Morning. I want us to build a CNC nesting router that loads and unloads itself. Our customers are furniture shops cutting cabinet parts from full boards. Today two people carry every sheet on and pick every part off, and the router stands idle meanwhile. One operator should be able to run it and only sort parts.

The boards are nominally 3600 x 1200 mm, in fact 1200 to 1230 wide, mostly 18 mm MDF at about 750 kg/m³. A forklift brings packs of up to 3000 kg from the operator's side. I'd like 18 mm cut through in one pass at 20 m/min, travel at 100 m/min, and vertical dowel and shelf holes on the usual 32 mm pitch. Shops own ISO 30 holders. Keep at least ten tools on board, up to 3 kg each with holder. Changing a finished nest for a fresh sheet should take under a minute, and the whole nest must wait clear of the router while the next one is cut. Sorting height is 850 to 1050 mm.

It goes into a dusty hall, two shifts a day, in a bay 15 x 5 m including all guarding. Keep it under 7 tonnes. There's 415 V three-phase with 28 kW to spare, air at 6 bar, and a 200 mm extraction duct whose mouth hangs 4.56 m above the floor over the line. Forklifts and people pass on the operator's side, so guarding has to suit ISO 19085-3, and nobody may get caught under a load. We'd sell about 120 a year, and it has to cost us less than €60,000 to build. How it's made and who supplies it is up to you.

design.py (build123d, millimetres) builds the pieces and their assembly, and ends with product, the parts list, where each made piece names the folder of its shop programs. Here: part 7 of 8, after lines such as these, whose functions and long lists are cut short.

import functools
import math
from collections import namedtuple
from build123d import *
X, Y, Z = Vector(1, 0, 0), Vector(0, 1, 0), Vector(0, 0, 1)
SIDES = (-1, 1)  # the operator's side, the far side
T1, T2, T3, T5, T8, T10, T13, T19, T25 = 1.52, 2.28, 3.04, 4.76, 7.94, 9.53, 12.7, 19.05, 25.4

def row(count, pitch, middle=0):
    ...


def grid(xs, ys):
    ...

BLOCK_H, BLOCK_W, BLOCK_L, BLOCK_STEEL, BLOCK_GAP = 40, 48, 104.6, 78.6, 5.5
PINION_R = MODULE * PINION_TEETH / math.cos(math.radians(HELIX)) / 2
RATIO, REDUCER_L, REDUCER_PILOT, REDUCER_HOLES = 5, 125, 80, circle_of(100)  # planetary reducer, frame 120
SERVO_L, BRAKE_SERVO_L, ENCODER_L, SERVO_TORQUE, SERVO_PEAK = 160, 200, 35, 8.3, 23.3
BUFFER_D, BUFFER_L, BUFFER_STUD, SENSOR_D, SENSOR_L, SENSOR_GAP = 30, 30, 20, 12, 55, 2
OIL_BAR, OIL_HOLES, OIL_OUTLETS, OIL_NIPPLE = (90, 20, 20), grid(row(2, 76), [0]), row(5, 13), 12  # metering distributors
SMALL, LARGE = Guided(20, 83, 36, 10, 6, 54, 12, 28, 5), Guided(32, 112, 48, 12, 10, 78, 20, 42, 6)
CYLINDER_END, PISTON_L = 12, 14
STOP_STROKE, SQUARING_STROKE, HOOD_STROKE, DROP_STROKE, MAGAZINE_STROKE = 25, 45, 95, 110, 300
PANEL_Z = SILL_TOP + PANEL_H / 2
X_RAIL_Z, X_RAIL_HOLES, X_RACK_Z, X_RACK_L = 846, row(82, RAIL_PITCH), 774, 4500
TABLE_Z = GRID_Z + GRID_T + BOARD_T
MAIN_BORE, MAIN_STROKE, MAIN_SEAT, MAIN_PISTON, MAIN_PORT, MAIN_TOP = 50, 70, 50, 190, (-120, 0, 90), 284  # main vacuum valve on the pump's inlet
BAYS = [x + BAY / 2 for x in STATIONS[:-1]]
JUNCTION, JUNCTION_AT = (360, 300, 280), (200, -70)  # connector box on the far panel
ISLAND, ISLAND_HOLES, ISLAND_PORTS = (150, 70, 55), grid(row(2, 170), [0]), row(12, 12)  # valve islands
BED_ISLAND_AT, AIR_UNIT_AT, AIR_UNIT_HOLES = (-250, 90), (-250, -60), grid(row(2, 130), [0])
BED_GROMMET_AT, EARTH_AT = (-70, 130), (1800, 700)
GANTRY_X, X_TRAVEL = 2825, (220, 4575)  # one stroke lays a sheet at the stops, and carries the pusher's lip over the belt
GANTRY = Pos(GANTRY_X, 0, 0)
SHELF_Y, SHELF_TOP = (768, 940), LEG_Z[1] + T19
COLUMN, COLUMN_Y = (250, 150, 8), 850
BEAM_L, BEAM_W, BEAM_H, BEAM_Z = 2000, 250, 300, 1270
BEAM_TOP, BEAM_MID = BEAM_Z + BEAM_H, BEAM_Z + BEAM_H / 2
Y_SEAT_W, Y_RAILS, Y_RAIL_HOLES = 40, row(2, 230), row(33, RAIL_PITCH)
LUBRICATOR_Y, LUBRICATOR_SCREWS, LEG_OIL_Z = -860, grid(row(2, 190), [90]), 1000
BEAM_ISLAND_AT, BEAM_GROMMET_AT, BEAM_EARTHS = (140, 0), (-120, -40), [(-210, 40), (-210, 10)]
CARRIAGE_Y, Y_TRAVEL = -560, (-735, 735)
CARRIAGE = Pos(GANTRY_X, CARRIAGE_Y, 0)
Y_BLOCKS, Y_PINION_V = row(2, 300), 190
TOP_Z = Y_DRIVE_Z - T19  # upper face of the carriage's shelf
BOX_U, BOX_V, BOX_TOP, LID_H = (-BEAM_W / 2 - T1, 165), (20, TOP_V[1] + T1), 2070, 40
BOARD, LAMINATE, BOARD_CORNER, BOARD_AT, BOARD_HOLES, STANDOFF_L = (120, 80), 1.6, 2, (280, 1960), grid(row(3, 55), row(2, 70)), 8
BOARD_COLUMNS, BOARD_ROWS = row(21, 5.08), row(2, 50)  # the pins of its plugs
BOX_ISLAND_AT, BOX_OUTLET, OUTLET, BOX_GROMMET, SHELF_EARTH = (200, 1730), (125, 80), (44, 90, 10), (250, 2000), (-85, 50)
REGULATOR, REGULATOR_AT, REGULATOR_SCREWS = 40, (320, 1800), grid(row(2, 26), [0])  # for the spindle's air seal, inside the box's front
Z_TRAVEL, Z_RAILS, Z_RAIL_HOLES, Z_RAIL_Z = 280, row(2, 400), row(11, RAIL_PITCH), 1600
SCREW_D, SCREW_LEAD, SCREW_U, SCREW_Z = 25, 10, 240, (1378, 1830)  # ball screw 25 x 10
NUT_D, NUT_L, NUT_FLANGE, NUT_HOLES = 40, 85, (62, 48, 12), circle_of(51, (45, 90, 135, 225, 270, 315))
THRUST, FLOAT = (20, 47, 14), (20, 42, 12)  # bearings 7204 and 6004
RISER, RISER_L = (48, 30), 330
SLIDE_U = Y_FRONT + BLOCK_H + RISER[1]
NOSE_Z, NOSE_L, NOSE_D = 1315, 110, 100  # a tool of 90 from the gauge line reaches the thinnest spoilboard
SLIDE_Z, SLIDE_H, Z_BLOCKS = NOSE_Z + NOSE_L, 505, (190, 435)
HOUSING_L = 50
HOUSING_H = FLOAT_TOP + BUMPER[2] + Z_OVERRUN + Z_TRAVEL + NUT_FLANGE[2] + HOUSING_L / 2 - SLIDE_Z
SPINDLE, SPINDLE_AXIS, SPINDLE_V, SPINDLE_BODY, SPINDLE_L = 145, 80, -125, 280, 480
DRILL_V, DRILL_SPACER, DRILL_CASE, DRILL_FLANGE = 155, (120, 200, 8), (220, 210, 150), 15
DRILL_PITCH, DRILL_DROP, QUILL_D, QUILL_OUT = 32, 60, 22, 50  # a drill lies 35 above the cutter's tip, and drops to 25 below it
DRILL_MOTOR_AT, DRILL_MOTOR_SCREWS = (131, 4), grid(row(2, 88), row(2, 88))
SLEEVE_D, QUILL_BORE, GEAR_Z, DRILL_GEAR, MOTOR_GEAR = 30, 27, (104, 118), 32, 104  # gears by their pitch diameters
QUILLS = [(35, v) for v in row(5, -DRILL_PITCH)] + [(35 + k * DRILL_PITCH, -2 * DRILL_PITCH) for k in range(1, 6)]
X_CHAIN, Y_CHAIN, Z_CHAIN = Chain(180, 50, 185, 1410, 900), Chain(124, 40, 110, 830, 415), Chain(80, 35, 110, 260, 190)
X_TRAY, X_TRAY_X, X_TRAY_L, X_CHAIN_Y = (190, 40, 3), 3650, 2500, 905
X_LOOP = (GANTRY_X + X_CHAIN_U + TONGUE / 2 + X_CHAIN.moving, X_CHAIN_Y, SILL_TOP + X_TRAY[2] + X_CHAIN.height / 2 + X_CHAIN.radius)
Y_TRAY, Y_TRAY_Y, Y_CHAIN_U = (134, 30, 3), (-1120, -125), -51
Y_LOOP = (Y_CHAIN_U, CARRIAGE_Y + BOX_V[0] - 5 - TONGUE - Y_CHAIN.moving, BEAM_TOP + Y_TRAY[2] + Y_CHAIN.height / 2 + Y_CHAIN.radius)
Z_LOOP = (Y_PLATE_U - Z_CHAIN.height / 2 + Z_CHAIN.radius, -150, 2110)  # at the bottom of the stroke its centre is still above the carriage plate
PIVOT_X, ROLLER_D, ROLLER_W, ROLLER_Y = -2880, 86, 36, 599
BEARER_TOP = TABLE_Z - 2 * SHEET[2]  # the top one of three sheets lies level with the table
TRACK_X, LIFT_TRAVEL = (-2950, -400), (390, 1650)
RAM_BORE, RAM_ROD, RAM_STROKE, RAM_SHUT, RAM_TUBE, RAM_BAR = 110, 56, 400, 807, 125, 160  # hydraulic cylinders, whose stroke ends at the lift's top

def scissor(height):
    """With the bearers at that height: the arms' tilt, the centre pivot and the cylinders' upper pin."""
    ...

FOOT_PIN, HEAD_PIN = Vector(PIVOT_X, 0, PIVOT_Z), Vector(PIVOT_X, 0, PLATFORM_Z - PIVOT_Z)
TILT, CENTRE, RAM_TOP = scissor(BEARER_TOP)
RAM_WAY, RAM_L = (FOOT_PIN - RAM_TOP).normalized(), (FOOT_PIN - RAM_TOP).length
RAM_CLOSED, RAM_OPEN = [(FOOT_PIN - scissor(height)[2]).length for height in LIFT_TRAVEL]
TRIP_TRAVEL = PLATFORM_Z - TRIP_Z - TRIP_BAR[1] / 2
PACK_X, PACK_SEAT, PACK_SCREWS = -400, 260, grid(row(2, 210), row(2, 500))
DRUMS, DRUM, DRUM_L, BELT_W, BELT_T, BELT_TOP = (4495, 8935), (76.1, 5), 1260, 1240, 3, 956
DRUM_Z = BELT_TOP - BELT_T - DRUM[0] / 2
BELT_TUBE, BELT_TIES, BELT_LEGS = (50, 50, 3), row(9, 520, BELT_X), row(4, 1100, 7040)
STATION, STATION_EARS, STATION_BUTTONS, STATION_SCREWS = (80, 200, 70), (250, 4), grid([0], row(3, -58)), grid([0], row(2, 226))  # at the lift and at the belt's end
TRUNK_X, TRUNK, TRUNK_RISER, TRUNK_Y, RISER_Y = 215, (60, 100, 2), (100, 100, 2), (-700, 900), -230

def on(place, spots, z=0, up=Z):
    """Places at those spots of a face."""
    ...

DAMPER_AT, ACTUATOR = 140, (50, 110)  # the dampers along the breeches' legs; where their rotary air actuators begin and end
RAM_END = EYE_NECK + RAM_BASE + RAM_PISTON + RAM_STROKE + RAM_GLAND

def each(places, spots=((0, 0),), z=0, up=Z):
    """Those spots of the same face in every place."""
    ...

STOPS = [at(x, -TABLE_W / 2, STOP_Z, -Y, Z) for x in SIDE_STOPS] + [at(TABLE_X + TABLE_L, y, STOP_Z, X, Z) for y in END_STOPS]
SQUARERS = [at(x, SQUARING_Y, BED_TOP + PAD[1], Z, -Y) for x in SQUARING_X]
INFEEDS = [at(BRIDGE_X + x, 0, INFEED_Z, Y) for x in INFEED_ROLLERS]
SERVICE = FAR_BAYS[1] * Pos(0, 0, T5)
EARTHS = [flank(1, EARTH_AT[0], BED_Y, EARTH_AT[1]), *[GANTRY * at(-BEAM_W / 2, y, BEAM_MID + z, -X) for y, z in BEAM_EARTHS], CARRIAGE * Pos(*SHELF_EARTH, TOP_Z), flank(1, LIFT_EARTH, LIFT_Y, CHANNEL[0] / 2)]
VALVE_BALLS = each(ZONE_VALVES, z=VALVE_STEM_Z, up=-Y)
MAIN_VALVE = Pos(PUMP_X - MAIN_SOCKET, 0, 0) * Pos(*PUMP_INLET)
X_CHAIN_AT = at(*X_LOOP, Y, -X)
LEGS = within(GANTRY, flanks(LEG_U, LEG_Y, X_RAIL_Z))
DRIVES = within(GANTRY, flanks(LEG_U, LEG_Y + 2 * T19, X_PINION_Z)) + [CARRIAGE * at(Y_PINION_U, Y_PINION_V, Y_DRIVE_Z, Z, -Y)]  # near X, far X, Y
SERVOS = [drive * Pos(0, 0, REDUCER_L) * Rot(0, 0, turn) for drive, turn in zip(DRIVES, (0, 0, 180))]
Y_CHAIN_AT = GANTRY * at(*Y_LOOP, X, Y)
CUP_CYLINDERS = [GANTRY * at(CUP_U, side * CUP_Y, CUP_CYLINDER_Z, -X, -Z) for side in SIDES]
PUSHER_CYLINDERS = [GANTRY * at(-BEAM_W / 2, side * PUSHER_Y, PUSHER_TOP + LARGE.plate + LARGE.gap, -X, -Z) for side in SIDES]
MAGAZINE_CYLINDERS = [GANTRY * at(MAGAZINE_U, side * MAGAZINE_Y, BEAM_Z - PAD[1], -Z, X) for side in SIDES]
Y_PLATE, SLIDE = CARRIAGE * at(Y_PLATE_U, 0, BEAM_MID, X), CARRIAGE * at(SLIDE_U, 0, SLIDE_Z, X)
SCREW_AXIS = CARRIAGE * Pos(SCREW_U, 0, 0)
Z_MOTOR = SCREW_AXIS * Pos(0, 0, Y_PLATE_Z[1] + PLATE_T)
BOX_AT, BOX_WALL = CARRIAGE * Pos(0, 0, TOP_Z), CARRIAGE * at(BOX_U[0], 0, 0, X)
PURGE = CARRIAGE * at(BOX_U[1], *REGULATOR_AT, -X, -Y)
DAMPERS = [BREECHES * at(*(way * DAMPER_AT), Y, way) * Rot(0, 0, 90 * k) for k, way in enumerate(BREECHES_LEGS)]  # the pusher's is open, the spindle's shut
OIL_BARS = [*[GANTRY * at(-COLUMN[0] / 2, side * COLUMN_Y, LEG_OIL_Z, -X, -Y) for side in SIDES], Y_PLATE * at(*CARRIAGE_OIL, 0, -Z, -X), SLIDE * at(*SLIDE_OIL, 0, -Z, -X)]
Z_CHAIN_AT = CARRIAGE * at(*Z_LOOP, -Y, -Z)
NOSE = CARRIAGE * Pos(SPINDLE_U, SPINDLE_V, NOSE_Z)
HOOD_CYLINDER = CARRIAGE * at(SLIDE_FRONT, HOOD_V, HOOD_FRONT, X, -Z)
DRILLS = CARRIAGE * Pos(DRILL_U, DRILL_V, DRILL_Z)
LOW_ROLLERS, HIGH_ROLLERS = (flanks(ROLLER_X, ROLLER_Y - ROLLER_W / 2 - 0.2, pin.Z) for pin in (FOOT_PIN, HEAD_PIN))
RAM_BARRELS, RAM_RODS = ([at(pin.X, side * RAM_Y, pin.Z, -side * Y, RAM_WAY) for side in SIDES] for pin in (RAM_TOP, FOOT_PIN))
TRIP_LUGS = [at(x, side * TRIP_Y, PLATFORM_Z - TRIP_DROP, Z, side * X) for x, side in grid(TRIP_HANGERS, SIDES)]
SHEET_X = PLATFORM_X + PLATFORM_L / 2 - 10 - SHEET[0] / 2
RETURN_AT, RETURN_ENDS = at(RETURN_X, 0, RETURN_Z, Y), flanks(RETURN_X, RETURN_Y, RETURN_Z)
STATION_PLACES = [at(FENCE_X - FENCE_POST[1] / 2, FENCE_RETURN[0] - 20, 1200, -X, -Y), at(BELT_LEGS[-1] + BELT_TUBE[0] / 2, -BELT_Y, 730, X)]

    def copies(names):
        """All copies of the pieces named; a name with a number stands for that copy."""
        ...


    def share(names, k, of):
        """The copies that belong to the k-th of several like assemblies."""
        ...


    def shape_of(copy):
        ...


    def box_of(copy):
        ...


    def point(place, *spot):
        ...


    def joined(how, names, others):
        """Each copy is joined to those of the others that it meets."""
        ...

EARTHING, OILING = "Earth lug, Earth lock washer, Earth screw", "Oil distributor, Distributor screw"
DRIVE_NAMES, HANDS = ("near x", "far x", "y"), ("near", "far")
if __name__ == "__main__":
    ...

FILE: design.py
    WELDS = {  # each piece, and what it is welded to
        "Bed post, Corner post": "Sill, Near side beam, Far side beam, Upper tie", "Lower tie, Foot plate, Tray arm": "Sill", "Foot gusset": "Sill, Foot plate", "X chain tray": "Tray arm", "X switch bracket": "X buffer block",
        "Side beam cap, Rail seat, Left rail seat, X buffer block, Stop edge, Table edge, Joist, Squaring pad, Setter pad": "Near side beam, Far side beam", "End joist": "Stop edge, Table edge", "Table deck": "Stop edge, Table edge, Joist, End joist", "Port stub": "Table deck",
        "Vacuum manifold": "Lower tie, Manifold cap, Manifold outlet", "Outlet stub": "Manifold outlet, Dust trough", "Bridge cheek": "Bridge deck", "Dust trough": "Dust grate, Trough end", "Trunk riser": "Floor trunk",
        "Leg shelf": "Leg foot, Leg column, Leg gusset", "Leg column": "Leg gusset, Leg flange", "Pinion guard": "Leg foot", "Drive cover": "Drive cover top",
        "Beam face, Beam back": "Beam bottom, Beam top", "Beam rib, Beam end rib": "Beam face, Beam back, Beam bottom", "Beam face": "Y rail seat, Y buffer block", "Beam top": "Y rack seat, Y chain tray",
        "Beam back": "Cup arm, Post arm", "Cup arm": "Cup hanger", "Beam bottom": "Magazine pad, Leg seat", "Rear cover": "Rear cover end", "Pusher hood": "Pusher end, Pusher stub", "Post foot": "Wye post, Head post",
        "Valve box": "Valve box front, Y chain bracket", "Cover gusset": "Near head cover, Far head cover", "Hood plate": "Hood stub",
        "Base channel": "Base end, Floor tie, Pack seat, Anchor lug, Switch arm, Lift conduit", "Switch post": "Switch arm", "Foot lug": "Base end",
        "Outer arm": "Outer arm tube, Outer roller stub, Arm boss", "Inner arm": "Inner arm tube, Inner roller stub, Torque tube", "Ram lug": "Torque tube",
        "Platform beam": "Platform tie, Platform deck, Roller track", "Bearer": "Platform deck", "Head lug": "Platform tie", "Trip bar": "Trip bar end, Trip lug", "Trip flag": "Platform beam",
        "Back stop": "Platform beam, Back stop strip", "Floor plate": "Mast, Scanner post", "Scanner post": "Scanner seat", "Belt frame": "Belt tie, Belt leg, Take up block, Return hanger", "Slider sheet": "Belt tie", "Belt leg": "Belt tie, Leg nut plate",
        "Drum shell": "Drum stub, Drive stub", "Fence post": "Fence plate", "Barrier leg": "Barrier plate, Barrier top rail, Barrier low rail", "Barrier spacer": "Barrier top rail",
        "Console shell": "Console base, Console top", "Console post": "Console base, Console top", "Take up pad": "Drum cheek", "Nip bar": "Drum cover", "Station plate": "Fence post, Belt leg",
    }
    RIVETED = {"Lip rivet nut": "Pusher hood", "Door rivet nut": "Near head cover, Far head cover", "Window rivet nut": "Head door",
               "Skirt rivet nut": "Belt leg", "Cheek rivet nut": "Belt frame", "Post rivet nut": "Fence post, Mast", "Console rivet nut": "Console shell"}
    JOINS = [
        *[join for names, others in WELDS.items() for join in joined("weld", names, others)],
        *joined("press", "Leg dowel", "Leg flange"), *joined("press", "Board standoff", "Valve box"),
        *joined("press", "Pivot bush, Centre bush", "Outer arm, Inner arm"), *joined("press", "Boss bush", "Arm boss"), *joined("press", "Roller bush", "Lift roller"), *joined("press", "Floating bearing inner", "Ball screw"),
        *joined("press", "Back stop plug, Post plug, Fence post plug", "Back stop, Mast, Console post, Fence post"), *joined("press", "Bearer plug", "Bearer"),
        *joined("clamp", "Servo rotor", "Reducer input"), *joined("clamp", "Z coupling", "Ball screw, Z servo rotor"),
        *joined("clamp", "Pinion", "Reducer output"), *joined("clamp", "Main vacuum valve", "Vacuum pump"), *joined("clamp", "Hose clamp", "Dust breeches"), *joined("rests", "Service pin", "Base channel"),
        *joined("clamp", "Tool holder", "Spindle shaft, Router cutter"), *joined("clamp", "Stored holder", "Stored cutter"),
        *joined("snap", "Stored holder", "Tool fork"), *joined("snap", "Suction cup", "Cup fitting"), *joined("snap", "Screw circlip", "Ball screw"),
        *joined("snap", "Bed grommet, Beam grommet, Box grommet, Hose grommet", "Service panel, Beam back, Valve box front, End panel"),
        *joined("snap", "Cover grommet", "Rear cover"), *joined("snap", "Outlet edging", "Valve box"), *joined("snap", "Console grommet", "Console shell"), *joined("snap", "Post grommet", "Console post"), *joined("snap", "Trunk grommet", "Floor trunk"),
        *[join for names, wall in RIVETED.items() for join in joined("crimp", names, wall)],
        *joined("snap", "Pin circlip", "Foot pin, Arm pin, Ram pin"), *joined("snap", "Roller circlip", "Outer roller stub, Inner roller stub"),
        *joined("press", "Valve lever", "Valve ball"), *joined("glue", "Z bumper", "Thrust block, Floating block"), *joined("glue", "Operator screen", "Operator panel"), *joined("glue", "Port seal", "Table deck"), *joined("rests", "Sheet-1", "Bearer"), ["Sheet-2", "Sheet-1", "rests"],
    ]

    # ------------------------------------------------------------ Axes
    def joint(name, kind, base, moves, place, axis=None, limits=None, **more):
        """Its axis is the place's z unless one is given."""
        ranged = {"range": [round(v, 3) for v in limits]} if limits else {}
        return {"name": name, "type": kind, "on": base, "moves": moves, "at": point(place), "axis": list(axis or place.z_axis.direction), **ranged, **more}

    def drive(name, fixed, moving, rated, peak, speed, **more):
        return {"joint": name, "by": [fixed, moving], "rated": round(rated, 1), "peak": round(peak, 1), "speed": speed, **more}

    def thrust(bore, bar=6):
        return math.pi * bore**2 / 4 * bar / 10

    def ram_angle(height):
        tilt, centre, top = scissor(height)
        return math.degrees(math.atan2(top.Z - FOOT_PIN.Z, top.X - FOOT_PIN.X)) + tilt

    TILTS = [scissor(height)[0] - TILT for height in LIFT_TRAVEL]
    RAM_SWING = [ram_angle(height) - ram_angle(BEARER_TOP) for height in LIFT_TRAVEL]
    PINION_PULL, SCREW_PULL = 1000 * RATIO * 0.96 / PINION_R, 2000 * math.pi * 0.9 / SCREW_LEAD  # newtons for each N m at the motor
    JOINTS = [
        joint("x", "slide", "frame", "gantry", LEGS[0] * Pos(0, 0, -BLOCK_H / 2), X, [x - GANTRY_X for x in X_TRAVEL]),
        joint("y", "slide", "gantry", "carriage", Y_PLATE * Pos(0, Y_RAILS[1], -BLOCK_H / 2), Y, [y - CARRIAGE_Y for y in Y_TRAVEL]),
        joint("z", "slide", "carriage", "slide", SLIDE * Pos(Z_RAILS[0], Z_BLOCKS[0], -RISER[1] - BLOCK_H / 2), Z, (-Z_TRAVEL, 0)),
        *[joint(f"{name} {part}", "hinge", base, f"{name} {part}", place * Pos(0, 0, z)) for name, base, place in zip(DRIVE_NAMES, ("gantry", "gantry", "carriage"), DRIVES) for part, z in (("pinion", 10), ("rotor", REDUCER_L + 10))],
        joint("z screw", "hinge", "carriage", "z screw", SCREW_AXIS * Pos(0, 0, SCREW_Z[1] + THRUST[2])),
        joint("spindle", "hinge", "slide", "spindle", NOSE * Pos(0, 0, 60)),
        joint("hood", "slide", "slide", "hood", HOOD_CYLINDER * Pos(0, 0, SMALL.thick / 2), -Z, (0, HOOD_STROKE)),
        *[joint(f"{name} damper", "hinge", "carriage", f"{name} damper", place, None, (0, 90)) for name, place in zip(("pusher", "hood"), each(DAMPERS, z=ACTUATOR[0]))],
        joint("vacuum", "slide", "frame", "vacuum poppet", MAIN_VALVE * Pos(0, 0, MAIN_PISTON), Z, (0, MAIN_STROKE)),
        joint("drill motor", "hinge", "slide", "drill motor", DRILLS * Pos(*DRILL_MOTOR_AT, DRILL_CASE[2])),
        *[joint(f"drill gear {k + 1}", "hinge", "slide", f"drill gear {k + 1}", place) for k, place in enumerate(on(DRILLS, QUILLS, 50))],
        *[joint(f"drill {k + 1}", "slide", f"drill gear {k + 1}", f"drill {k + 1}", place, -Z, (0, DRILL_DROP)) for k, place in enumerate(on(DRILLS, QUILLS, 15))],
        *[joint(f"valve {k + 1}", "hinge", "frame", f"valve {k + 1}", place, None, (0, 90), holds_by=[f"Zone valve-{k + 1}", f"Valve ball-{k + 1}"]) for k, place in enumerate(VALVE_BALLS)],
        joint("magazine", "slide", "gantry", "magazine", MAGAZINE_CYLINDERS[0] * Pos(0, 0, LARGE.thick / 2), X, (0, MAGAZINE_STROKE)),
        joint("pusher", "slide", "gantry", "pusher", PUSHER_CYLINDERS[0] * Pos(0, 0, LARGE.thick / 2), -Z, (0, DROP_STROKE)),
        *[joint(f"{hand} cups", "slide", "gantry", f"{hand} cups", place * Pos(0, 0, LARGE.thick / 2), -Z, (0, DROP_STROKE)) for hand, place in zip(HANDS, CUP_CYLINDERS)],
        *[joint(f"stop {k + 1}", "slide", "frame", f"stop {k + 1}", place * Pos(0, 0, SMALL.thick / 2), Z, (0, STOP_STROKE)) for k, place in enumerate(STOPS)],
        *[joint(f"squaring {k + 1}", "slide", "frame", f"squaring {k + 1}", place * Pos(0, 0, SMALL.thick / 2), -Y, (0, SQUARING_STROKE)) for k, place in enumerate(SQUARERS)],
        *[joint(f"infeed roller {k + 1}", "hinge", "frame", f"infeed roller {k + 1}", place) for k, place in enumerate(INFEEDS)],
        joint("scissor foot", "hinge", "frame", "outer arms", Pos(FOOT_PIN), -Y, TILTS),
        joint("scissor centre", "hinge", "outer arms", "inner arms", Pos(CENTRE), Y, [2 * tilt for tilt in TILTS]),
        joint("scissor head", "hinge", "inner arms", "platform", Pos(HEAD_PIN), -Y, TILTS),
        *[joint(f"lift roller {k + 1}", "hinge", "outer arms" if k < 2 else "inner arms", f"lift roller {k + 1}", place) for k, place in enumerate(each(HIGH_ROLLERS + LOW_ROLLERS, z=ROLLER_W / 2))],
        *[joint(f"{hand} ram swing", "hinge", "inner arms", f"{hand} barrel", place, -Y, RAM_SWING) for hand, place in zip(HANDS, RAM_BARRELS)],
        *[joint(f"{hand} ram", "slide", f"{hand} barrel", f"{hand} rod", place * Pos(RAM_END, 0, 0), RAM_WAY, (RAM_CLOSED - RAM_L, RAM_OPEN - RAM_L)) for hand, place in zip(HANDS, RAM_BARRELS)],
        joint("trip bar", "slide", "platform", "trip bar", TRIP_LUGS[0], Z, (0, TRIP_TRAVEL), holds_by="load"),
        joint("feed", "slide", "platform", "top sheet", Pos(SHEET_X, 0, TABLE_Z), X, (0, 2 * (X_TRAVEL[1] - X_TRAVEL[0])), loose=True),  # the sheet has no guide: cups and pusher move it over bridge, table and belt
        joint("belt", "hinge", "frame", "drive drum", Pos(DRUMS[1], 0, DRUM_Z), Y),
        joint("idler", "hinge", "frame", "idler drum", Pos(DRUMS[0], 0, DRUM_Z), Y),
        joint("return roller", "hinge", "frame", "return roller", RETURN_AT),
    ]
    LOOPS = [
        {"between": ["frame", "lift roller 3"], "type": "slot", "at": point(LOW_ROLLERS[0], 0, 0, ROLLER_W / 2), "axis": list(Y), "along": list(X)},
        {"between": ["platform", "lift roller 1"], "type": "slot", "at": point(HIGH_ROLLERS[0], 0, 0, ROLLER_W / 2), "axis": list(Y), "along": list(X)},
        *[{"between": ["frame", f"{hand} rod"], "at": point(place), "axis": list(Y)} for hand, place in zip(HANDS, RAM_RODS)],
    ]
    DRIVEN_GEAR = 1 + [x for x, v in QUILLS].index(DRILL_MOTOR_AT[0])
    COUPLES = [
        *[{"follows": f"{name} pinion", "drive": name[-1], "ratio": way * math.degrees(1 / PINION_R), "between": [f"Pinion-{k + 1}", rack_copy]}
          for k, (name, way, rack_copy) in enumerate(zip(DRIVE_NAMES, (1, -1, -1), ("X rack-1", "X rack-2", "Y rack-1")))],
        *[{"follows": f"{name} rotor", "drive": f"{name} pinion", "ratio": RATIO, "between": [f"Reducer input-{k + 1}", f"Reducer output-{k + 1}"], "unit": True} for k, name in enumerate(DRIVE_NAMES)],
        {"follows": "z screw", "drive": "z", "ratio": -360 / SCREW_LEAD, "between": ["Ball screw-1", "Ball nut-1"], "unit": True},
        {"follows": f"drill gear {DRIVEN_GEAR}", "drive": "drill motor", "ratio": -MOTOR_GEAR / DRILL_GEAR, "between": [f"Drill sleeve-{DRIVEN_GEAR}", "Drill motor rotor-1"], "unit": True},
        *[{"follows": f"drill gear {k}", "drive": f"drill gear {driver}", "ratio": -1, "between": [f"Drill sleeve-{k}", f"Drill sleeve-{driver}"], "unit": True}
          for k, driver in [(k, k + 1) for k in range(DRIVEN_GEAR - 1, 0, -1)] + [(k + 1, k) for k in range(DRIVEN_GEAR, len(QUILLS))]],
        {"follows": "idler", "drive": "belt", "between": ["Drum shell-1", "Drum shell-2"], "belt": "Belt-1"},
    ]
    DRIVE_LIST = [
        drive("x", "Servo-1", "Servo rotor-1", 2 * SERVO_TORQUE * PINION_PULL, 2 * SERVO_PEAK * PINION_PULL, 1670),  # two like servos, one on each leg, of which one is named
        drive("y", "Servo-3", "Servo rotor-3", SERVO_TORQUE * PINION_PULL, SERVO_PEAK * PINION_PULL, 1670),
        drive("z", "Z servo-1", "Z servo rotor-1", SERVO_TORQUE * SCREW_PULL, SERVO_PEAK * SCREW_PULL, 330, brake=True),
        drive("spindle", "Spindle-1", "Spindle shaft-1", 7.2, 8.6, 24000 * 6),
        drive("hood", "Hood cylinder-1", "Hood rod-1", thrust(SMALL.bore), thrust(SMALL.bore, 7), 200),
        *[drive(f"{name} damper", "Dust breeches-1", f"Duct damper-{k + 1}", 2, 2.3, 180) for k, name in enumerate(("pusher", "hood"))],
        drive("vacuum", "Main vacuum valve-1", "Main valve poppet-1", thrust(MAIN_BORE) - thrust(16), thrust(MAIN_BORE, 7) - thrust(16, 7), 200),
        drive("drill motor", "Drill motor-1", "Drill motor rotor-1", 11.5, 23, 1400 * 6),
        *[drive(f"drill {k + 1}", f"Drill sleeve-{k + 1}", f"Drill quill-{k + 1}", thrust(QUILL_BORE), thrust(QUILL_BORE, 7), 300) for k in range(len(QUILLS))],
        drive("magazine", "Magazine cylinder-1", "Magazine rod-1", 2 * thrust(LARGE.bore), 2 * thrust(LARGE.bore, 7), 300),  # two cylinders, of which one is named
        drive("pusher", "Drop cylinder-3", "Drop rod-3", 2 * thrust(LARGE.bore), 2 * thrust(LARGE.bore, 7), 200, brake=True),  # two cylinders, of which one is named
        *[drive(f"{hand} cups", f"Drop cylinder-{k + 1}", f"Drop rod-{k + 1}", thrust(LARGE.bore), thrust(LARGE.bore, 7), 200, brake=True) for k, hand in enumerate(HANDS)],
        *[drive(f"stop {k + 1}", f"Stop cylinder-{k + 1}", f"Stop rod-{k + 1}", thrust(SMALL.bore), thrust(SMALL.bore, 7), 200) for k in range(len(STOPS))],
        *[drive(f"squaring {k + 1}", f"Squaring cylinder-{k + 1}", f"Squaring rod-{k + 1}", thrust(SMALL.bore), thrust(SMALL.bore, 7), 200) for k in range(len(SQUARERS))],
        *[drive(f"{hand} ram", f"Ram barrel-{k + 1}", f"Ram rod-{k + 1}", thrust(RAM_BORE, RAM_BAR), thrust(RAM_BORE, 180), 10, brake=True) for k, hand in enumerate(HANDS)],
        drive("belt", "Belt gear motor-1", "Belt gear output-1", 80, 160, 420),
    ]

    # ------------------------------------------------------------ Order of assembly
    def way_of(copy, way):
        """A direction, "out" for away from the centre line, "in", or one of the copy's own axes such as "-z"."""
        if way in ("out", "in"):
            way = Y * math.copysign(1, box_of(copy).center().Y) * (1 if way == "out" else -1)
        elif isinstance(way, str):
            way = getattr(shape_of(copy).location, way[-1] + "_axis").direction * (-1 if way[0] == "-" else 1)
        return tuple(round(v, 6) + 0 for v in way)

    def put(names, way="z", travel=200):
        """One step for each piece and direction."""
        steps = {}
        for k, name in enumerate(names.split(", ")):
            for copy in copies(name):
                steps.setdefault((k, way_of(copy, way)), []).append(copy)
        return [{"put": alike, "from": list(direction), "travel": travel} for (k, direction), alike in steps.items()]

    def guided(names, *moves):
        """One by one, each with its moves from its place outward."""
        return [{"put": [copy], "path": [list(move) for move in moves]} for copy in copies(names)]

    def singly(names, way="z", travel=200):
        return put(", ".join(copies(names)), way, travel)

    def units(names, way="z", travel=200, count=None):
        """The parts of a bought unit go in together."""
        count = count or len(copies(names.split(", ")[0]))
        parts = [copies(share(names, k, count) if count > 1 else names) for k in range(count)]
        return [{"put": unit, "from": list(way_of(unit[0], way)), "travel": travel} for unit in parts]

    def built(name, steps, *moves):
        """A sub-assembly, and its moves from its place outward."""
        route = {"path": [list(move) for move in moves]} if moves[1:] else {"from": list(moves[0].normalized()), "travel": moves[0].length}
        return [{"group": name, "steps": steps}, {"put": ["@" + name], **route}]

    def rack_drive(k):
        part, out = lambda names: share(names, k, 3), DRIVES[k].z_axis.direction
        steps = units(part("Reducer, Reducer output, Reducer input"), count=1) + put(part("Drive plate"), "-z") + put(part("Reducer screw")) + put(part("Pinion key"), "-y")
        steps += put(part("Pinion"), "-z") + put(part("Pinion clamp screw, Pinion set screw")) + units(part("Servo, Servo rotor"), count=1) + put(part("Servo screw"))
        return put(part("Jack block, Jack block screw")) + built(DRIVE_NAMES[k] + " drive", steps, -DRIVES[k].y_axis.direction * 4.5, out * 400) + put(part("Drive plate screw, Jack screw"))

    def leg(k):
        part = lambda names: share(names, k, 2)
        return built(HANDS[k] + " leg", put(part("Leg foot, Leg shelf, Leg column, Leg gusset, Leg flange"), Z) + put(part("Pinion guard"), "-z"), Y * SIDES[k] * 400)

    def drum(k):
        stubs = ", ".join(copies("Drum stub, Drive stub")[2 * k:2 * k + 2])
        steps = put(f"Drum shell-{k + 1}") + put(stubs) + units(share("Flange unit, Flange unit ring", 2 * k, 4), "out", count=1) + units(share("Flange unit, Flange unit ring", 2 * k + 1, 4), "out", count=1)
        steps += put(share("Flange unit grub", k, 2))
        return built(("idler drum", "drive drum")[k], steps, X * SIDES[k] * 300, Z * 500)

    def head_side(k):
        steps = put(("Near head cover", "Far head cover")[k]) + put(share("Cover gusset", k, 2), Z, 700) + put(f"Corner curtain-{k + 3}", -X) + put(share("Door rivet nut, Rear corner screw", k, 2))
        return built(HANDS[k] + " head cover", steps, X * 400)

    OUTER_FRAME = put("Outer arm tube") + put("Outer arm, Outer roller stub", "out") + put("Arm boss, Boss bush", "in") + put(share("Pivot bush, Centre bush", 0, 2), "out")
    INNER_FRAME = put("Torque tube") + put("Ram lug-1, Ram lug-2, Ram lug-3, Ram lug-4", "out", 300) + put("Inner arm tube") + put("Inner arm, Inner roller stub, " + share("Pivot bush, Centre bush", 1, 2), "out")
    ROLLERS = [step for k in range(4) for step in built(f"lift roller {k + 1}", put(share("Lift roller, Roller bush", k, 4)), Y * SIDES[k % 2] * 200)]
    SCISSOR = built("inner frame", INNER_FRAME, Z * 100) + put("Thrust washer") + built("outer frame", OUTER_FRAME, X * -200, Z * 1500) + put("Centre axle", Y, 1300) + put("Axle washer, Axle screw") + ROLLERS + put("Roller circlip")
    TRIP_FRAME = put("Trip bar, Trip bar end, Trip lug, Trip switch, Trip switch nut", Z)
    PLATFORM = put("Platform beam, Platform tie", Z) + put("Roller track, Head lug, Trip flag", -Z) + singly("Platform deck") + put("Bearer") + put("Back stop", Y) + put("Back stop strip, Back stop plug, Bearer plug")
    PLATFORM += built("trip frame", TRIP_FRAME, X * 45, Z * -300) + put("Trip hanger nut-1, Trip hanger nut-2", -X, 250) + put("Trip hanger nut-3, Trip hanger nut-4", X, 250) + put("Trip hanger")
    RAMS = [step | {"turn": {"at": point(Pos(FOOT_PIN)), "axis": list(-Y), "angle": 15}} for step in units("Ram barrel, Ram rod", Z, 1000)]  # let down between the foot lugs, then swung onto the arms
    LIFT_ORDER = [
        *put("Base end"), *put("Base channel", "out"), *put("Floor tie, Pack seat"), *put("Lift conduit, Anchor lug, Switch arm, Switch post", "out"), *put("Foot lug", X), *put("Levelling screw, Lift anchor"), *put("Toe guard switch", "out"), *put("Sensor nut", "z", 30),
        *built("scissor", SCISSOR, X * 560, Z * 1200), *put("Service pin, " + share(EARTHING, 4, 5)),
        *RAMS, *put("Foot pin", "-z", 270), *put("Ram pin", "-z", 110), *put(share("Pin circlip", 0, 3) + ", " + share("Pin circlip", 2, 3), "z", 20), *put("Power pack", Z, 1000), *put("Pack screw"),
        *built("platform", PLATFORM, X * -360, Z * 1000),
        *[step for k, side in enumerate(SIDES) for copy, out in ((f"Arm pin-{k + 1}", -75), (f"Pin circlip-{k + 3}", 12)) for step in guided(copy, Y * side * out, Z * -120, X * -1200)],
    ]
    BED_ORDER = [
        *put("Sill, Lower tie, Bed post, Corner post", Z), *put("Vacuum manifold", Z, 1000), *put("Manifold cap, Manifold outlet, Outlet stub-2"), *put("Upper tie, Near side beam, Far side beam", Z, 400),
        *put("Side beam cap", "z", 30), *put("Foot plate, Foot gusset, Rail seat, Left rail seat, X buffer block, X switch bracket, Tray arm", "out", 300), *put("X chain tray", "out", 300), *put("Stop edge, Table edge, Joist, End joist", Z), *singly("Table deck"), *put("Port stub, Squaring pad, Setter pad", Z),
        *put("Bed foot", -Z), *put("Bed foot nut"), *units("Zone valve, Valve ball", Z, 30), *put("Zone valve screw", "z", 60),
        *put("X rail, X rack, X track screw"), *put("X buffer, X limit switch, X switch nut"), *put("X guide block", X, 2500),
        *put("Port seal"), *singly("Grid plate"), *put("Grid washer, Grid screw, Zone gasket"), *singly("Spoilboard"), *put("Spoilboard screw"),
        *units("Stop cylinder, Stop rod"), *units("Squaring cylinder, Squaring rod"), *put("Table cylinder screw, Stop block, Stop block screw, Tool setter, Tool setter screw, Squaring finger"), *put("Finger screw", "z", 16),
        *put("Bed panel-1, Bed panel-2, Bed panel-3, Valve panel, Valve lever, End panel"), *guided("Bed panel-4, Bed panel-5, Service panel", Y * 30, X * -60, Y * 40, Z * 900), *put("Panel screw", "z", 60),
        *put("Bed grommet, Hose grommet, " + share(EARTHING, 0, 5), "z", 60), *put("Junction box, Valve island-1, Air service unit, Service screw"), *put("X energy chain", Z, 600), *put("X tray screw"), *put("X tray nut", "z", 60),
        *built("trunk", put("Floor trunk, Trunk riser") + put("Trunk grommet", Z, 700), Y * -2000),
        *built("bridge", put("Bridge deck") + put("Bridge cheek", -Z) + units("Infeed axle, Infeed roller", Z) + put("Infeed axle screw", "z", 60), Z * 300),
        *built("grate", put("Dust grate") + put("Dust trough, Trough end, Outlet stub-1", -Z), Z * 400), *put("Deck screw"),
    ]
    BEAM = put("Beam bottom, Beam rib, Beam end rib, Beam top", Z, 400) + put("Beam face, Y rail seat, Y buffer block", X) + put("Beam back, Cup arm, Post arm, Cup hanger", -X) + put("Y rack seat, Y chain tray") + put("Magazine pad, Leg seat", -Z)
    BEAM_COVERS = [step for k in range(2) for step in built(HANDS[k] + " beam cover", put(f"Beam end cover-{k + 1}") + put(f"Push button-{k + 1}, Push button-{k + 3}, Stop button-{k + 1}")
                                                            + put(", ".join(copies("Contact block")[k::2]), "-z"), Y * SIDES[k] * 200)]
    GANTRY_ORDER = [
        *leg(0), *leg(1), *put("X block screw"), *rack_drive(0), *rack_drive(1), *put("Chain angle, Chain angle screw", Y), *put("X chain screw"),
        *built("beam", BEAM, Z * 600), *put("Leg dowel", -Z, 60), *put("Leg washer, Leg bolt", "z", 60), *put("Y rail, Y rack, Y track screw, Y buffer, Y limit switch, Y switch nut"), *put("Y guide block", -Y, 900),
        *put("Beam grommet", "-z", 30), *put(share(EARTHING, 1, 5) + ", " + share(EARTHING, 2, 5), "z", 60), *put("Lubricator, Lubricator screw, Valve island-2, Beam island screw, " + share(OILING, 0, 2)), *units("Drop cylinder, Drop rod", "z", 400),
        *built("pusher hood", put("Pusher hood") + put("Pusher end", "out") + put("Pusher stub, Lip rivet nut"), Z * -35, X * 800), *put("Pusher screw", "z", 150), *put("Pusher lip, Lip washer, Lip screw", "z", 400),
        *units("Magazine cylinder, Magazine rod", -X, 500), *put("Cylinder screw", "z", 80),
        *put("Cup bar", -Z, 60), *put("Cup bar screw", "z", 50), *put("Cup fitting, Suction cup", -Z, 50), *put("Vacuum fitting", Z, 40),
        *built("rear cover", put("Rear cover") + put("Rear cover end", "out") + put("Cover grommet"), Z * 400), *put("Rear cover screw"), *built("wye post", put("Post foot-1, Wye post"), Z * 200), *put("Wye foot screw"), *put("Dust wye", -X), *put("Wye screw"),
        *built("fork bar", put("Fork bar") + put("Tool fork", -Z) + put("Rear curtain", -X) + put("Fork screw, Rear curtain screw"), X * 400), *put("Fork bar screw"), *put("Stored holder", X), *put("Stored cutter", -Z, 40),
    ]
    SCREW_SET = [
        *units("Ball screw, Ball nut"), *put("Nut housing", Z, 300), *put("Ball nut screw", "z", 60), *put("Z bumper-2, Thrust block", Z, 300), *units("Thrust bearing outer, Thrust bearing inner"),
        *put("Bearing shim, Bearing retainer, Retainer screw, Bearing spacer, Screw lock nut, Z coupling"), *put("Z bumper-1, Floating block", -Z), *units("Floating bearing outer, Floating bearing inner", -Z), *put("Screw circlip", -Z),
    ]
    VALVE_BOX = put("Valve box") + put("Y chain bracket", -Y) + put("Board standoff", "-z") + put("Head board, Board screw, Valve island-3, Head island screw, Head island nut") + put("Valve box front, Box grommet") + put("Outlet edging", "-z") + put("Purge regulator", Z, 400) + put("Regulator screw")
    DRILL_SET = units("Drill block, Drill motor, Drill motor rotor, Drill sleeve, Drill quill") + put("Drill motor screw") + put("Drill bit", -Z) + put("Drill set screw", "z", 10)
    HEAD_ORDER = [
        *put("Y energy chain", Z, 300), *put("Y tray screw", "z", 100), *built("carriage plate", put("Carriage plate") + put("Striker", -X) + put(share("Carriage screw", 2, 3) + ", " + share(OILING, 2, 4) + ", Z limit switch, Z switch nut"), X * 600), *put("Y block screw"),
        *built("carriage shelf", put("Carriage shelf") + put("Y pinion guard", -Z) + put("Y guard screw"), Y * 320, Z * 600), *put(share("Carriage screw", 0, 3) + ", " + share("Carriage screw", 1, 3)), *rack_drive(2),
        *put(share(EARTHING, 3, 5)), *head_side(0), *head_side(1), *put("Head cover screw"), *put("Z rail, Z rail screw"), *put("Z guide block", Z, 500), *built("screw set", SCREW_SET, X * 400), *put("Bearing block screw"),
        *put("Z motor plate"), *units("Z servo, Z servo rotor"), *put("Z motor screw"), *put("Slide riser"),
        *built("slide plate", put("Slide plate") + put("Z cam", -X) + put("Z cam screw, " + share(OILING, 3, 4)), X * 200), *put("Z block screw, Nut housing screw, Z chain spacer"),
        *put("Z energy chain", Z, 500), *put("Z chain screw, Chain spacer screw", "z", 120), *built("valve box", VALVE_BOX, Z * 600), *put("Valve box screw"),
        *put("Y chain screw, Y chain nut", "z", 100), *put("Valve box lid, Lid screw"),
        *built("head post", put("Post foot-2, Head post"), Z * 300), *put("Head post screw"), *units("Dust breeches, Duct damper", Y, 300), *put("Breeches screw, Hose clamp"),
        *units("Spindle, Spindle fan cover, Spindle shaft", X, 400), *put("Spindle screw"), *units("Hood cylinder, Hood rod"), *put("Hood cylinder screw"),
        *built("hood", put("Hood plate, Hood stub") + put("Hood brush", -Z) + put("Brush screw"), Z * -170, X * 600), *put("Hood screw", "z", 40), *put("Tool holder", -Z, 120), *put("Router cutter", -Z, 60),
        *put("Drill spacer", X), *built("drill block", DRILL_SET, X * 400), *put("Drill block screw"),
        *guided("Side curtain-1", Y * 150, X * 800), *guided("Side curtain-2", Y * -150, X * 800),
        *guided("Corner curtain-1", Vector(-40, 40), Z * 1000), *guided("Corner curtain-2", Vector(-40, -40), Z * 1000), *guided("Front curtain", X * -30, Z * 1000), *put("Side curtain rail-1", -Y), *put("Side curtain rail-2", Y),
        *put("Head door, Window rivet nut, Head window, Window washer, Door screw, Front curtain rail, Guard screw"), *BEAM_COVERS, *put("Beam cover screw"),
        *[step for k in range(2) for step in built(HANDS[k] + " drive cover", put(share("Drive cover, Drive cover top", k, 2)), Y * SIDES[k] * 400)], *put("Drive cover screw"),
    ]
    UPPER_TIES, LEG_TIES = (", ".join(ties) for ties in (copies("Belt tie")[:len(BELT_TIES)], copies("Belt tie")[len(BELT_TIES):]))
    BELT_BED = put(f"Belt frame, {UPPER_TIES}") + singly("Slider sheet") + put(f"Belt leg, {LEG_TIES}, Leg nut plate, Return hanger", -Z) + put("Take up block", "out") + put("Station plate-2, Cheek rivet nut, Skirt rivet nut") + put("Belt foot nut") + put("Belt foot", -Z)
    CHEEKS = [step for k in range(4) for step in built(f"cheek {k + 1}", put(share("Drum cheek, Take up pad", k, 4), "out"), Y * SIDES[k % 2] * 200)]
    NIP_GUARDS = [step for k in range(2) for step in built(f"nip guard {k + 1}", put(f"Nip bar-{k + 1}") + put(share("Drum cover", k, 2), "out"), Z * 300)]
    CONVEYOR = [
        *BELT_BED, *drum(0), *drum(1), *CHEEKS, *put("Cheek bolt, Flange unit bolt"), *put("Flange unit nut", "z", 30), *put("Take up nut, Take up screw"), *NIP_GUARDS, *put("Drum cover screw"),
        {"put": ["Belt-1"], "in_place": "wound"},
        *units("Return axle, Return roller", -Z), *put("Return axle screw", "z", 60),
        *put("Drum key", "-y"), *units("Belt gear motor, Belt gear output"), *put("Torque arm bolt"), *put("Belt eye", "out"), *put("Belt eye nut"),
    ]
    UNDER_BELT = [{"put": copies("Main vacuum valve, Main valve poppet"), "path": [list(X * -220), list(Y * -1200)]}, *put("Vacuum switch", "z", 1200), *put("Belt skirt, Skirt screw")]
    GUARD_ORDER = [
        *put("Floor plate, Mast, Scanner post, Scanner seat, Fence plate, Fence post, Station plate-1, Barrier plate, Barrier leg, Console base"), *put("Floor anchor", "z", 2500),
        *put("Post plug-1, Post rivet nut, Stack sensor, Stack sensor screw, Area scanner, Scanner screw, Cable ramp, Fence post plug, Fence panel, Corner fence panel, Fence screw, Barrier low rail, Barrier top rail, Barrier spacer"),
        *put("Console post, Post grommet"), *put("Console shell, Console top", Z, 1800), *put("Console grommet, Console rivet nut, Post plug-2, Console button, Console stop button"), *guided("Console contact block", Z * -80, X * -400), *put("Console door, Console screw"),
        *units("Operator panel, Operator screen", -Y), *put("Operator panel screw, Control station, Station screw, Station stop button, Station button, Overhead duct"), *singly("Sheet, Top sheet", -Y, 1500),
    ]

    # ------------------------------------------------------------ Cables, air tubes and hoses
    # The cabinet (drives, inverter, their braking resistors, contactors, safety relay, 24 V supply) is left out; its cables plug into the junction box.
    # 400 V 3~ 63 A from the cabinet's main switch, with a breaker for each drive and a motor protection switch for each contactor:
    #   four servo drives, 5 A rated and 14 A peak each: 4 x 2.5 mm2 to each servo, with 2 x 0.75 mm2 for the Z brake; each encoder has a screened cable back to its drive
    #   inverter, 20 A: 4 x 4 mm2 screened chain cable (30 A, bends to 7.5 diameters) to the spindle; contactors: 4 x 1.5 mm2 to the drill motor (4 A) and the belt motor (2 A), 4 x 4 mm2 to the vacuum pump (15 A)
    #   contactor: 4 x 2.5 mm2 to the power pack (11 A), under the cable ramp and through the conduit outside the lift's base
    # 24 V 10 A from the cabinet's supply, with a fuse for each lead:
    #   bed: valve island, dump valve, main vacuum valve, vacuum switch, four X switches, tool setter, the belt eye's sender and receiver, stack sensor, scanner, operator panel, console buttons and two control stations, each on its own lead from the junction box
    #   gantry: one 25-core cable to the beam's valve island, whose inputs take the four Y switches, start and hold, and whose output runs the oil pump; the stop buttons have four cores of their own
    #   head: one 25-core cable to the head board, 2 A, which feeds the head's valve island, the Z limit switch and the spindle's fan, thermal switch and clamp sensors
    #   lift: the trip bar's four switches hold a safety relay on the power pack; a lifted bar or a broken lead drops it and shuts the lowering valve, as does the toe guard switch
    #   the lift's station raises and lowers only while a button is held; the stack sensor's over-height output (1030) cuts the pump unless the gantry is clear of the lift, and then bars X
    # The five stop buttons and the scanner open both channels of the safety relay, for a stop of category 1 (IEC 60204-1):
    #   at once the drives brake at peak torque (SS1): X stops from 100 m/min in 0.2 s and 170 mm, Y in 0.15 s; the inverter brakes the spindle; drill motor, belt and lift drop out
    #   after 0.5 s its delayed contacts drop the Z brake and take the servos' torque (STO); if the mains fail, each drive shorts its motor through its dynamic brake
    #   vacuum pump and valve are not in this circuit, and hold the parts until the spindle stands; the air stays on, and its bistable valves stay as they are
    #   the dump valve vents the air only for service, with Z up; rod locks then hold pusher and cups
    #   the scanner's field reaches 1400 beyond the gantry's path and the barriers: 1600 mm/s x 0.3 s + 850 (ISO 13855)
    # Ends of travel: software limits act first. Over a slow-down switch a speed above 25 m/min starts the same stop; from that speed the limit switch stops the axis in 20 mm, short of the buffer.
    # Spindle and drills feed only while the vacuum switch reports hold-down; the main valve vents the table for loading and push-off, and the pump runs on.
    # While the spindle runs, the control keeps drill motor and power pack off: 22.5 kW of motors instead of 29.7.
    # Earth: 16 mm2 from the junction box to a screw of its own in the bed and in the lift's base, through the X chain to one in the beam, and from the beam through the Y chain to one in the carriage; each motor's cable has its earth core.
    # Air, 6 bar: service unit, then bed, beam and head valve islands; two stations on the beam are ejectors for the cups. The hood's valve also turns both dampers, so that either hood or pusher has all the suction of the 200 mm hose.
    #   the head's island passes its supply on, unswitched, to a fine filter and regulator, which feeds the spindle's air seal
    # Oil: the pump feeds a distributor on each leg, the carriage and the slide; they meter it to twelve blocks, three pinions and the ball nut.
    # The reed switches' leads, which follow the air tubes to the islands, and the tees of branched lines are not drawn
    PE, POWER, ENCODER, SIGNAL, AIR, DUST, OIL = "green rubber", "orange rubber", "black rubber", "grey rubber", "blue plastic", "#b79b72 rubber", "black rubber"

    def along(body, place, *corners, radius=None):
        return [(body, (place * Pos(*corner)).position, radius) for corner in corners]

    floor, gantry, carriage, slide = (functools.partial(along, *pair) for pair in (("frame", Pos()), ("gantry", GANTRY), ("carriage", CARRIAGE), ("slide", CARRIAGE)))

    def cable(d, finish, corners, bend=4):
        """Straight from corner to corner, each rounded to so many diameters."""
        through = [(corners[0][0], corners[0][1], corners[1][1] - corners[0][1])]
        for k, ((_, a, _), (body, b, radius), (_, c, _)) in enumerate(zip(corners, corners[1:], corners[2:])):
            before, after = (b - a).normalized(), (c - b).normalized()
            half = math.radians(before.get_angle(after)) / 2
            room = min((b - through[-1][1]).length, (c - b).length * (1 if k == len(corners) - 3 else 0.5))
            cut = min((radius or bend * d) * math.tan(half), 0.98 * room)
            if cut > d / 2:
                through += [(body, b - before * cut, before), (body, b + (after - before).normalized() * cut * math.tan(half / 2), before + after), (body, b + after * cut, after)]
            else:
                through += [(body, b, before + after)]
        through += [(corners[-1][0], corners[-1][1], corners[-1][1] - corners[-2][1])]
        return {"d": d, "finish": finish, "through": [[body, [round(v, 1) for v in spot], [round(v, 3) for v in way.normalized()]] for body, spot, way in through]}

    def lanes(sizes, gap):
        """Where cables of these diameters lie side by side, about their middle."""
        return [sum(sizes[:k]) + k * gap + d / 2 - (sum(sizes) + (len(sizes) - 1) * gap) / 2 for k, d in enumerate(sizes)]

    def chain_loop(fixed, moving, place, size, lane, layer=0):
        r = size.radius + layer
        return along(fixed, place, (size.fixed, -r, lane)) + along(moving, place, (-r, -r, lane), (-r, r, lane), radius=r) + along(moving, place, (size.moving, r, lane))

    def plug(k, body, power):
        """The way into a servo's power or encoder plug, from 45 out."""
        place, length = ((*SERVOS, Z_MOTOR)[k], (SERVO_L, BRAKE_SERVO_L)[k == 3])
        tip, z = (90, length - ENCODER_L - 30) if power else (85, length - ENCODER_L / 2)
        return along(body, place, (0, tip + 45, z), (0, tip, z))

    BOX_X, BOX_LOW = BAYS[1] - JUNCTION_AT[0], PANEL_Z + JUNCTION_AT[1] - JUNCTION[1] / 2
    BOX_SIDE, UNIT_X, UNIT_Z = BOX_X + JUNCTION[0] / 2, BAYS[1] - AIR_UNIT_AT[0], PANEL_Z + AIR_UNIT_AT[1]
    X_LOW, X_HIGH = X_LOOP[2] - X_CHAIN.radius, X_LOOP[2] + X_CHAIN.radius

    Y_LOW, Y_HIGH = Y_LOOP[2] - Y_CHAIN.radius, Y_LOOP[2] + Y_CHAIN.radius
    FEEDS = {"far x power": 12, "far x encoder": 8, "near x power": 12, "near x encoder": 8, "gantry signal": 10, "gantry air": 10,
             "y power": 12, "y encoder": 8, "head signal": 12, "z power": 12, "z encoder": 8, "drills": 10, "spindle": 14, "earth": 7}
    HEAD_FEEDS = {"y power": 12, "y encoder": 8, "head signal": 12, "head air": 10, "oil": 4, "z power": 12, "z encoder": 8, "drills": 10, "spindle": 14, "earth": 7}
    X_LANES, Y_LANES = (dict(zip(feeds, lanes(list(feeds.values()), gap))) for feeds, gap in ((FEEDS, 1.5), (HEAD_FEEDS, 1.1)))
    RISERS = dict(zip(FEEDS, grid(row(4, 17, -54), row(4, 17, 862))))  # their places in the far leg

    def x_chain(name):
        y = X_CHAIN_Y + X_LANES[name]
        start = floor((UNIT_X + 53, 755, UNIT_Z), (UNIT_X + 110, 755, UNIT_Z), (UNIT_X + 110, y, X_LOW)) if name == "gantry air" else floor((BOX_SIDE, y, X_LOW + 30), (BOX_SIDE + 100, y, X_LOW + 30), (BOX_SIDE + 300, y, X_LOW))
        return start + chain_loop("frame", "gantry", X_CHAIN_AT, X_CHAIN, X_LANES[name])

    def into_beam(name):
        u, y = RISERS[name]
        z = BEAM_MID + COLUMN_Y - y
        return x_chain(name) + gantry((170, X_CHAIN_Y + X_LANES[name], X_HIGH), (u + 80, y, X_HIGH), (u, y, X_HIGH), (u, y, z), (u, 500, z))

    def y_chain(name):
        u = Y_CHAIN_U + Y_LANES[name]
        return gantry((u, 30, BEAM_MID), (u, 30, Y_LOW)) + chain_loop("gantry", "carriage", Y_CHAIN_AT, Y_CHAIN, Y_LANES[name])

    def in_box(name, v):
        return into_beam(name) + y_chain(name) + carriage((Y_CHAIN_U + Y_LANES[name], v, Y_HIGH))

    def z_chain(lane, layer=0, turn=1830):
        """From the valve box's outlet to where the cable turns forward over the spindle."""
        u, v, z = Z_LOOP[0] - Z_CHAIN.radius - layer, Z_LOOP[1] - lane, TOP_Z + BOX_OUTLET[1] - lane
        outlet = carriage((BOX_OUTLET[0] + layer, 75, z), (BOX_OUTLET[0] + layer, -10, z), (u, -60, z), (u, v, z))
        return outlet + chain_loop("carriage", "slide", Z_CHAIN_AT, Z_CHAIN, lane, layer) + slide((2 * Z_LOOP[0] - u, v, turn))

    def through_back(dy, dz):
        """Through the beam's back, from the valve island inward."""
        y, z = BEAM_GROMMET_AT[0] + dy, BEAM_MID + BEAM_GROMMET_AT[1] + dz
        return gantry((-140, BEAM_ISLAND_AT[0] - ISLAND[0] / 2, BEAM_MID + dz), (-140, 10, BEAM_MID + dz), (-175, -30, z), (-175, y, z), (-70, y, z))

    def beam_port(k, side, u):
        y, z = BEAM_ISLAND_AT[0] + ISLAND_PORTS[k], BEAM_MID + 14 * side
        return gantry((-BEAM_W / 2 - ISLAND[2], y, z), (u, y, z))

    def head_port(k):
        v, z = BOX_ISLAND_AT[0] + ISLAND_PORTS[k], BOX_ISLAND_AT[1] + 4 * k - 22
        return carriage((BOX_U[0] + T1 + ISLAND[2], v, z), (-40, v, z), (-40, 75, z))

    def purge_port(end):
        """The way out of the regulator's inlet (-1) or outlet (1)."""
        return along("carriage", PURGE, *[(end * (REGULATOR / 2 + x), 0, REGULATOR / 2) for x in (0, 20)])

    def board_plug(column, upper, out):
        """The way out of a plug of the head board."""
        return along("carriage", BOX_WALL * Pos(*BOARD_AT, STANDOFF_L + LAMINATE), *[(BOARD_COLUMNS[column], BOARD_ROWS[upper], z) for z in (8, out)])

    def fitting(place, size, stroke, end, *corners):
        """The last corners of a tube to a cylinder's front (0) or rear (1) fitting, given from that fitting."""
        x = (-8, 8 - stroke - PISTON_L - 2 * CYLINDER_END)[end]
        return place * Pos(x, 0, size.thick + 6), *corners

    def under_table(k, start):
        """Through the service panel's grommet hole and up under the joists."""
        x, z = BAYS[1] - BED_GROMMET_AT[0] + 8 * (k % 3 - 1), PANEL_Z + BED_GROMMET_AT[1] + 8 * (k // 3 - 1)
        return start + floor((x, 802, z), (x, 480 - 8 * k, z), (x, 480 - 8 * k, 790))

    def bed_port(k):
        return under_table(k, along("frame", SERVICE * Pos(*BED_ISLAND_AT), (ISLAND_PORTS[k], 0, ISLAND[2]), (ISLAND_PORTS[k], 0, ISLAND[2] + 25)))

    def on_floor(k, d, x):
        """From the junction box's underside along the far side to x."""
        gland, y = BOX_X + 20 * k - 160, 915 + 9 * k
        return floor((gland, 885 + 6 * k, BOX_LOW), (gland, 885 + 6 * k, 120), (gland, y, d / 2), (x, y, d / 2))

    def in_trunk(k, y):
        x = TRUNK_X + 10 * k - 15
        return on_floor(k, 6, TRUNK_X + 200) + floor((x, 1000, 14), (x, 880, 14), (x, y, 14))

    def rear_of(name, body="frame", out=14):
        """The way into the plug of an M12 sensor."""
        return along(body, shape_of(name).location, (0, 0, -SENSOR_L - out), (0, 0, -SENSOR_L))

    def into_station(k, drop):
        return along("frame", STATION_PLACES[k] * Pos(0, -STATION[1] / 2, T8 + STATION[2] / 2), (0, -drop, 0), (0, 0, 0))

    def to_main_valve(k, d, x):
        return on_floor(k, d, MAIN_VALVE.position.X + x) + floor((MAIN_VALVE.position.X + x, 110, d / 2))

    def from_lubricator(y):
        return gantry((-190, LUBRICATOR_Y + y, BEAM_MID - 130), (-190, LUBRICATOR_Y + y, 1262))

    def oil_inlet(k, body, end, out=25):
        return along(body, OIL_BARS[k], *[(end * (OIL_BAR[0] / 2 + x), 0, OIL_BAR[2] / 2) for x in (out, 0)])

    def oil_outlet(k, body, j, out=15):
        return along(body, OIL_BARS[k], *[(OIL_OUTLETS[j], -OIL_BAR[1] / 2 - OIL_NIPPLE - y, OIL_BAR[2] / 2) for y in (0, out)])

    def down_leg(k, j):
        """From a leg's distributor into the gap between its foot and the bed."""
        return oil_outlet(k, "gantry", j) + gantry((-170, SIDES[k] * 790, SHELF_TOP + 15), (-170, SIDES[k] * 764, X_RAIL_Z + 34))

    LUBE, BLOCK_END, NIPPLE_Z = "white plastic", Y_BLOCKS[1] - BLOCK_L / 2, -RISER[1] - 10
    Y_OIL_WAYS = [[(0, 165, -25), (100, 202, -50), (Y_PINION_V - 40, 202, -70), (Y_PINION_V - 40, 196, -96)],  # to the pinion, then the blocks
                  *[[(3 * side, 70, 0), (3 * side, Y_RAILS[0] + 16, 0), (side * BLOCK_END, Y_RAILS[0] + 16, 0)] for side in SIDES[::-1]],
                  *[[(-60 - 10 * side, Y_RAILS[1] + 16, 0), (side * BLOCK_END, Y_RAILS[1] + 16, 0)] for side in SIDES[::-1]]]
    OVER_NUT = [(-60, HOUSING_H + 34, -7), (120, HOUSING_H + 34, -7)]
    Z_OIL_WAYS = [[(v, HOUSING_H - (HOUSING_L + NUT_FLANGE[2]) / 2, SCREW_U - SLIDE_U) for v in (-70, -NUT_FLANGE[0] / 2)],  # to the nut, then the blocks
                  *[[*OVER_NUT[:side + 1], (side * 155, sum(Z_BLOCKS) / 2, NIPPLE_Z), (side * 184, sum(Z_BLOCKS) / 2, NIPPLE_Z), (side * 184, h - end * BLOCK_L / 2, NIPPLE_Z)] for side in SIDES[::-1] for end, h in zip(SIDES, Z_BLOCKS)]]
    SPINDLE_PLUGS = [along("slide", NOSE * Pos(SPINDLE / 2 + 24, v, NOSE_L + SPINDLE_BODY + 74), (0, 0, 51), (0, 0, 0)) for v in row(2, 44)]
    TUBE_LANES = grid(row(4, 4.5, -24), row(3, 5))
    PACK_VALVE = floor((PACK_X + 200, -20, 230), (PACK_X + 20, -20, 230))
    CABLES = [cable(7, PE, floor((BOX_X - 60, 750, BOX_LOW + JUNCTION[1]), (BOX_X - 60, 750, 590), (BOX_X - 60, 730, 640)) + along("frame", EARTHS[0], (EARTH_AT[0] - BOX_X + 60, 0, 7), (34, 0, 4.5))),
              cable(7, PE, into_beam("earth") + through_back(10, 18)[:-3:-1] + along("gantry", EARTHS[1], (100, 0, 30), (65, 0, 4.5), (34, 0, 4.5))),
              cable(7, PE, along("gantry", EARTHS[2], (34, 0, 4.5), (60, 0, 10), (85, 0, 45)) + through_back(0, 2)[-2:] + y_chain("earth")
                    + carriage((Y_CHAIN_U + Y_LANES["earth"], SHELF_EARTH[1], Y_HIGH), (Y_CHAIN_U + Y_LANES["earth"], SHELF_EARTH[1], TOP_Z + 40)) + along("carriage", EARTHS[3], (60, 0, 4.5), (34, 0, 4.5)))]
    for d, finish, kind in ((12, POWER, "power"), (8, ENCODER, "encoder")):
        far, near, across, up = (f"{axis} {kind}" for axis in ("far x", "near x", "y", "z"))
        far_plug, near_plug, z_plug = plug(1, "gantry", d > 8), plug(0, "gantry", d > 8), plug(3, "carriage", d > 8)
        (u, y), far_y, z, v = RISERS[near], far_plug[0][1].Y, far_plug[0][1].Z, BOX_GROMMET[0] + 3 * d - 31
        CABLES += [
            cable(d, finish, x_chain(far) + gantry((170, X_CHAIN_Y + X_LANES[far], X_HIGH), (60, far_y, X_HIGH), (-30, far_y, X_HIGH), (-30, far_y, z)) + far_plug),
            cable(d, finish, into_beam(near) + gantry((u, -y, BEAM_MID + COLUMN_Y - y), (u, -y, z - 15), (u, -far_y, z - 15)) + near_plug),
            cable(d, finish, in_box(across, Y_PINION_V) + plug(2, "carriage", d > 8)),
            cable(d, finish, in_box(up, 80) + carriage((Y_CHAIN_U + Y_LANES[up], 80, BOX_GROMMET[1]), (60, v, BOX_GROMMET[1]), (SCREW_U, v, BOX_GROMMET[1]), (SCREW_U, v, z_plug[0][1].Z)) + z_plug),
        ]
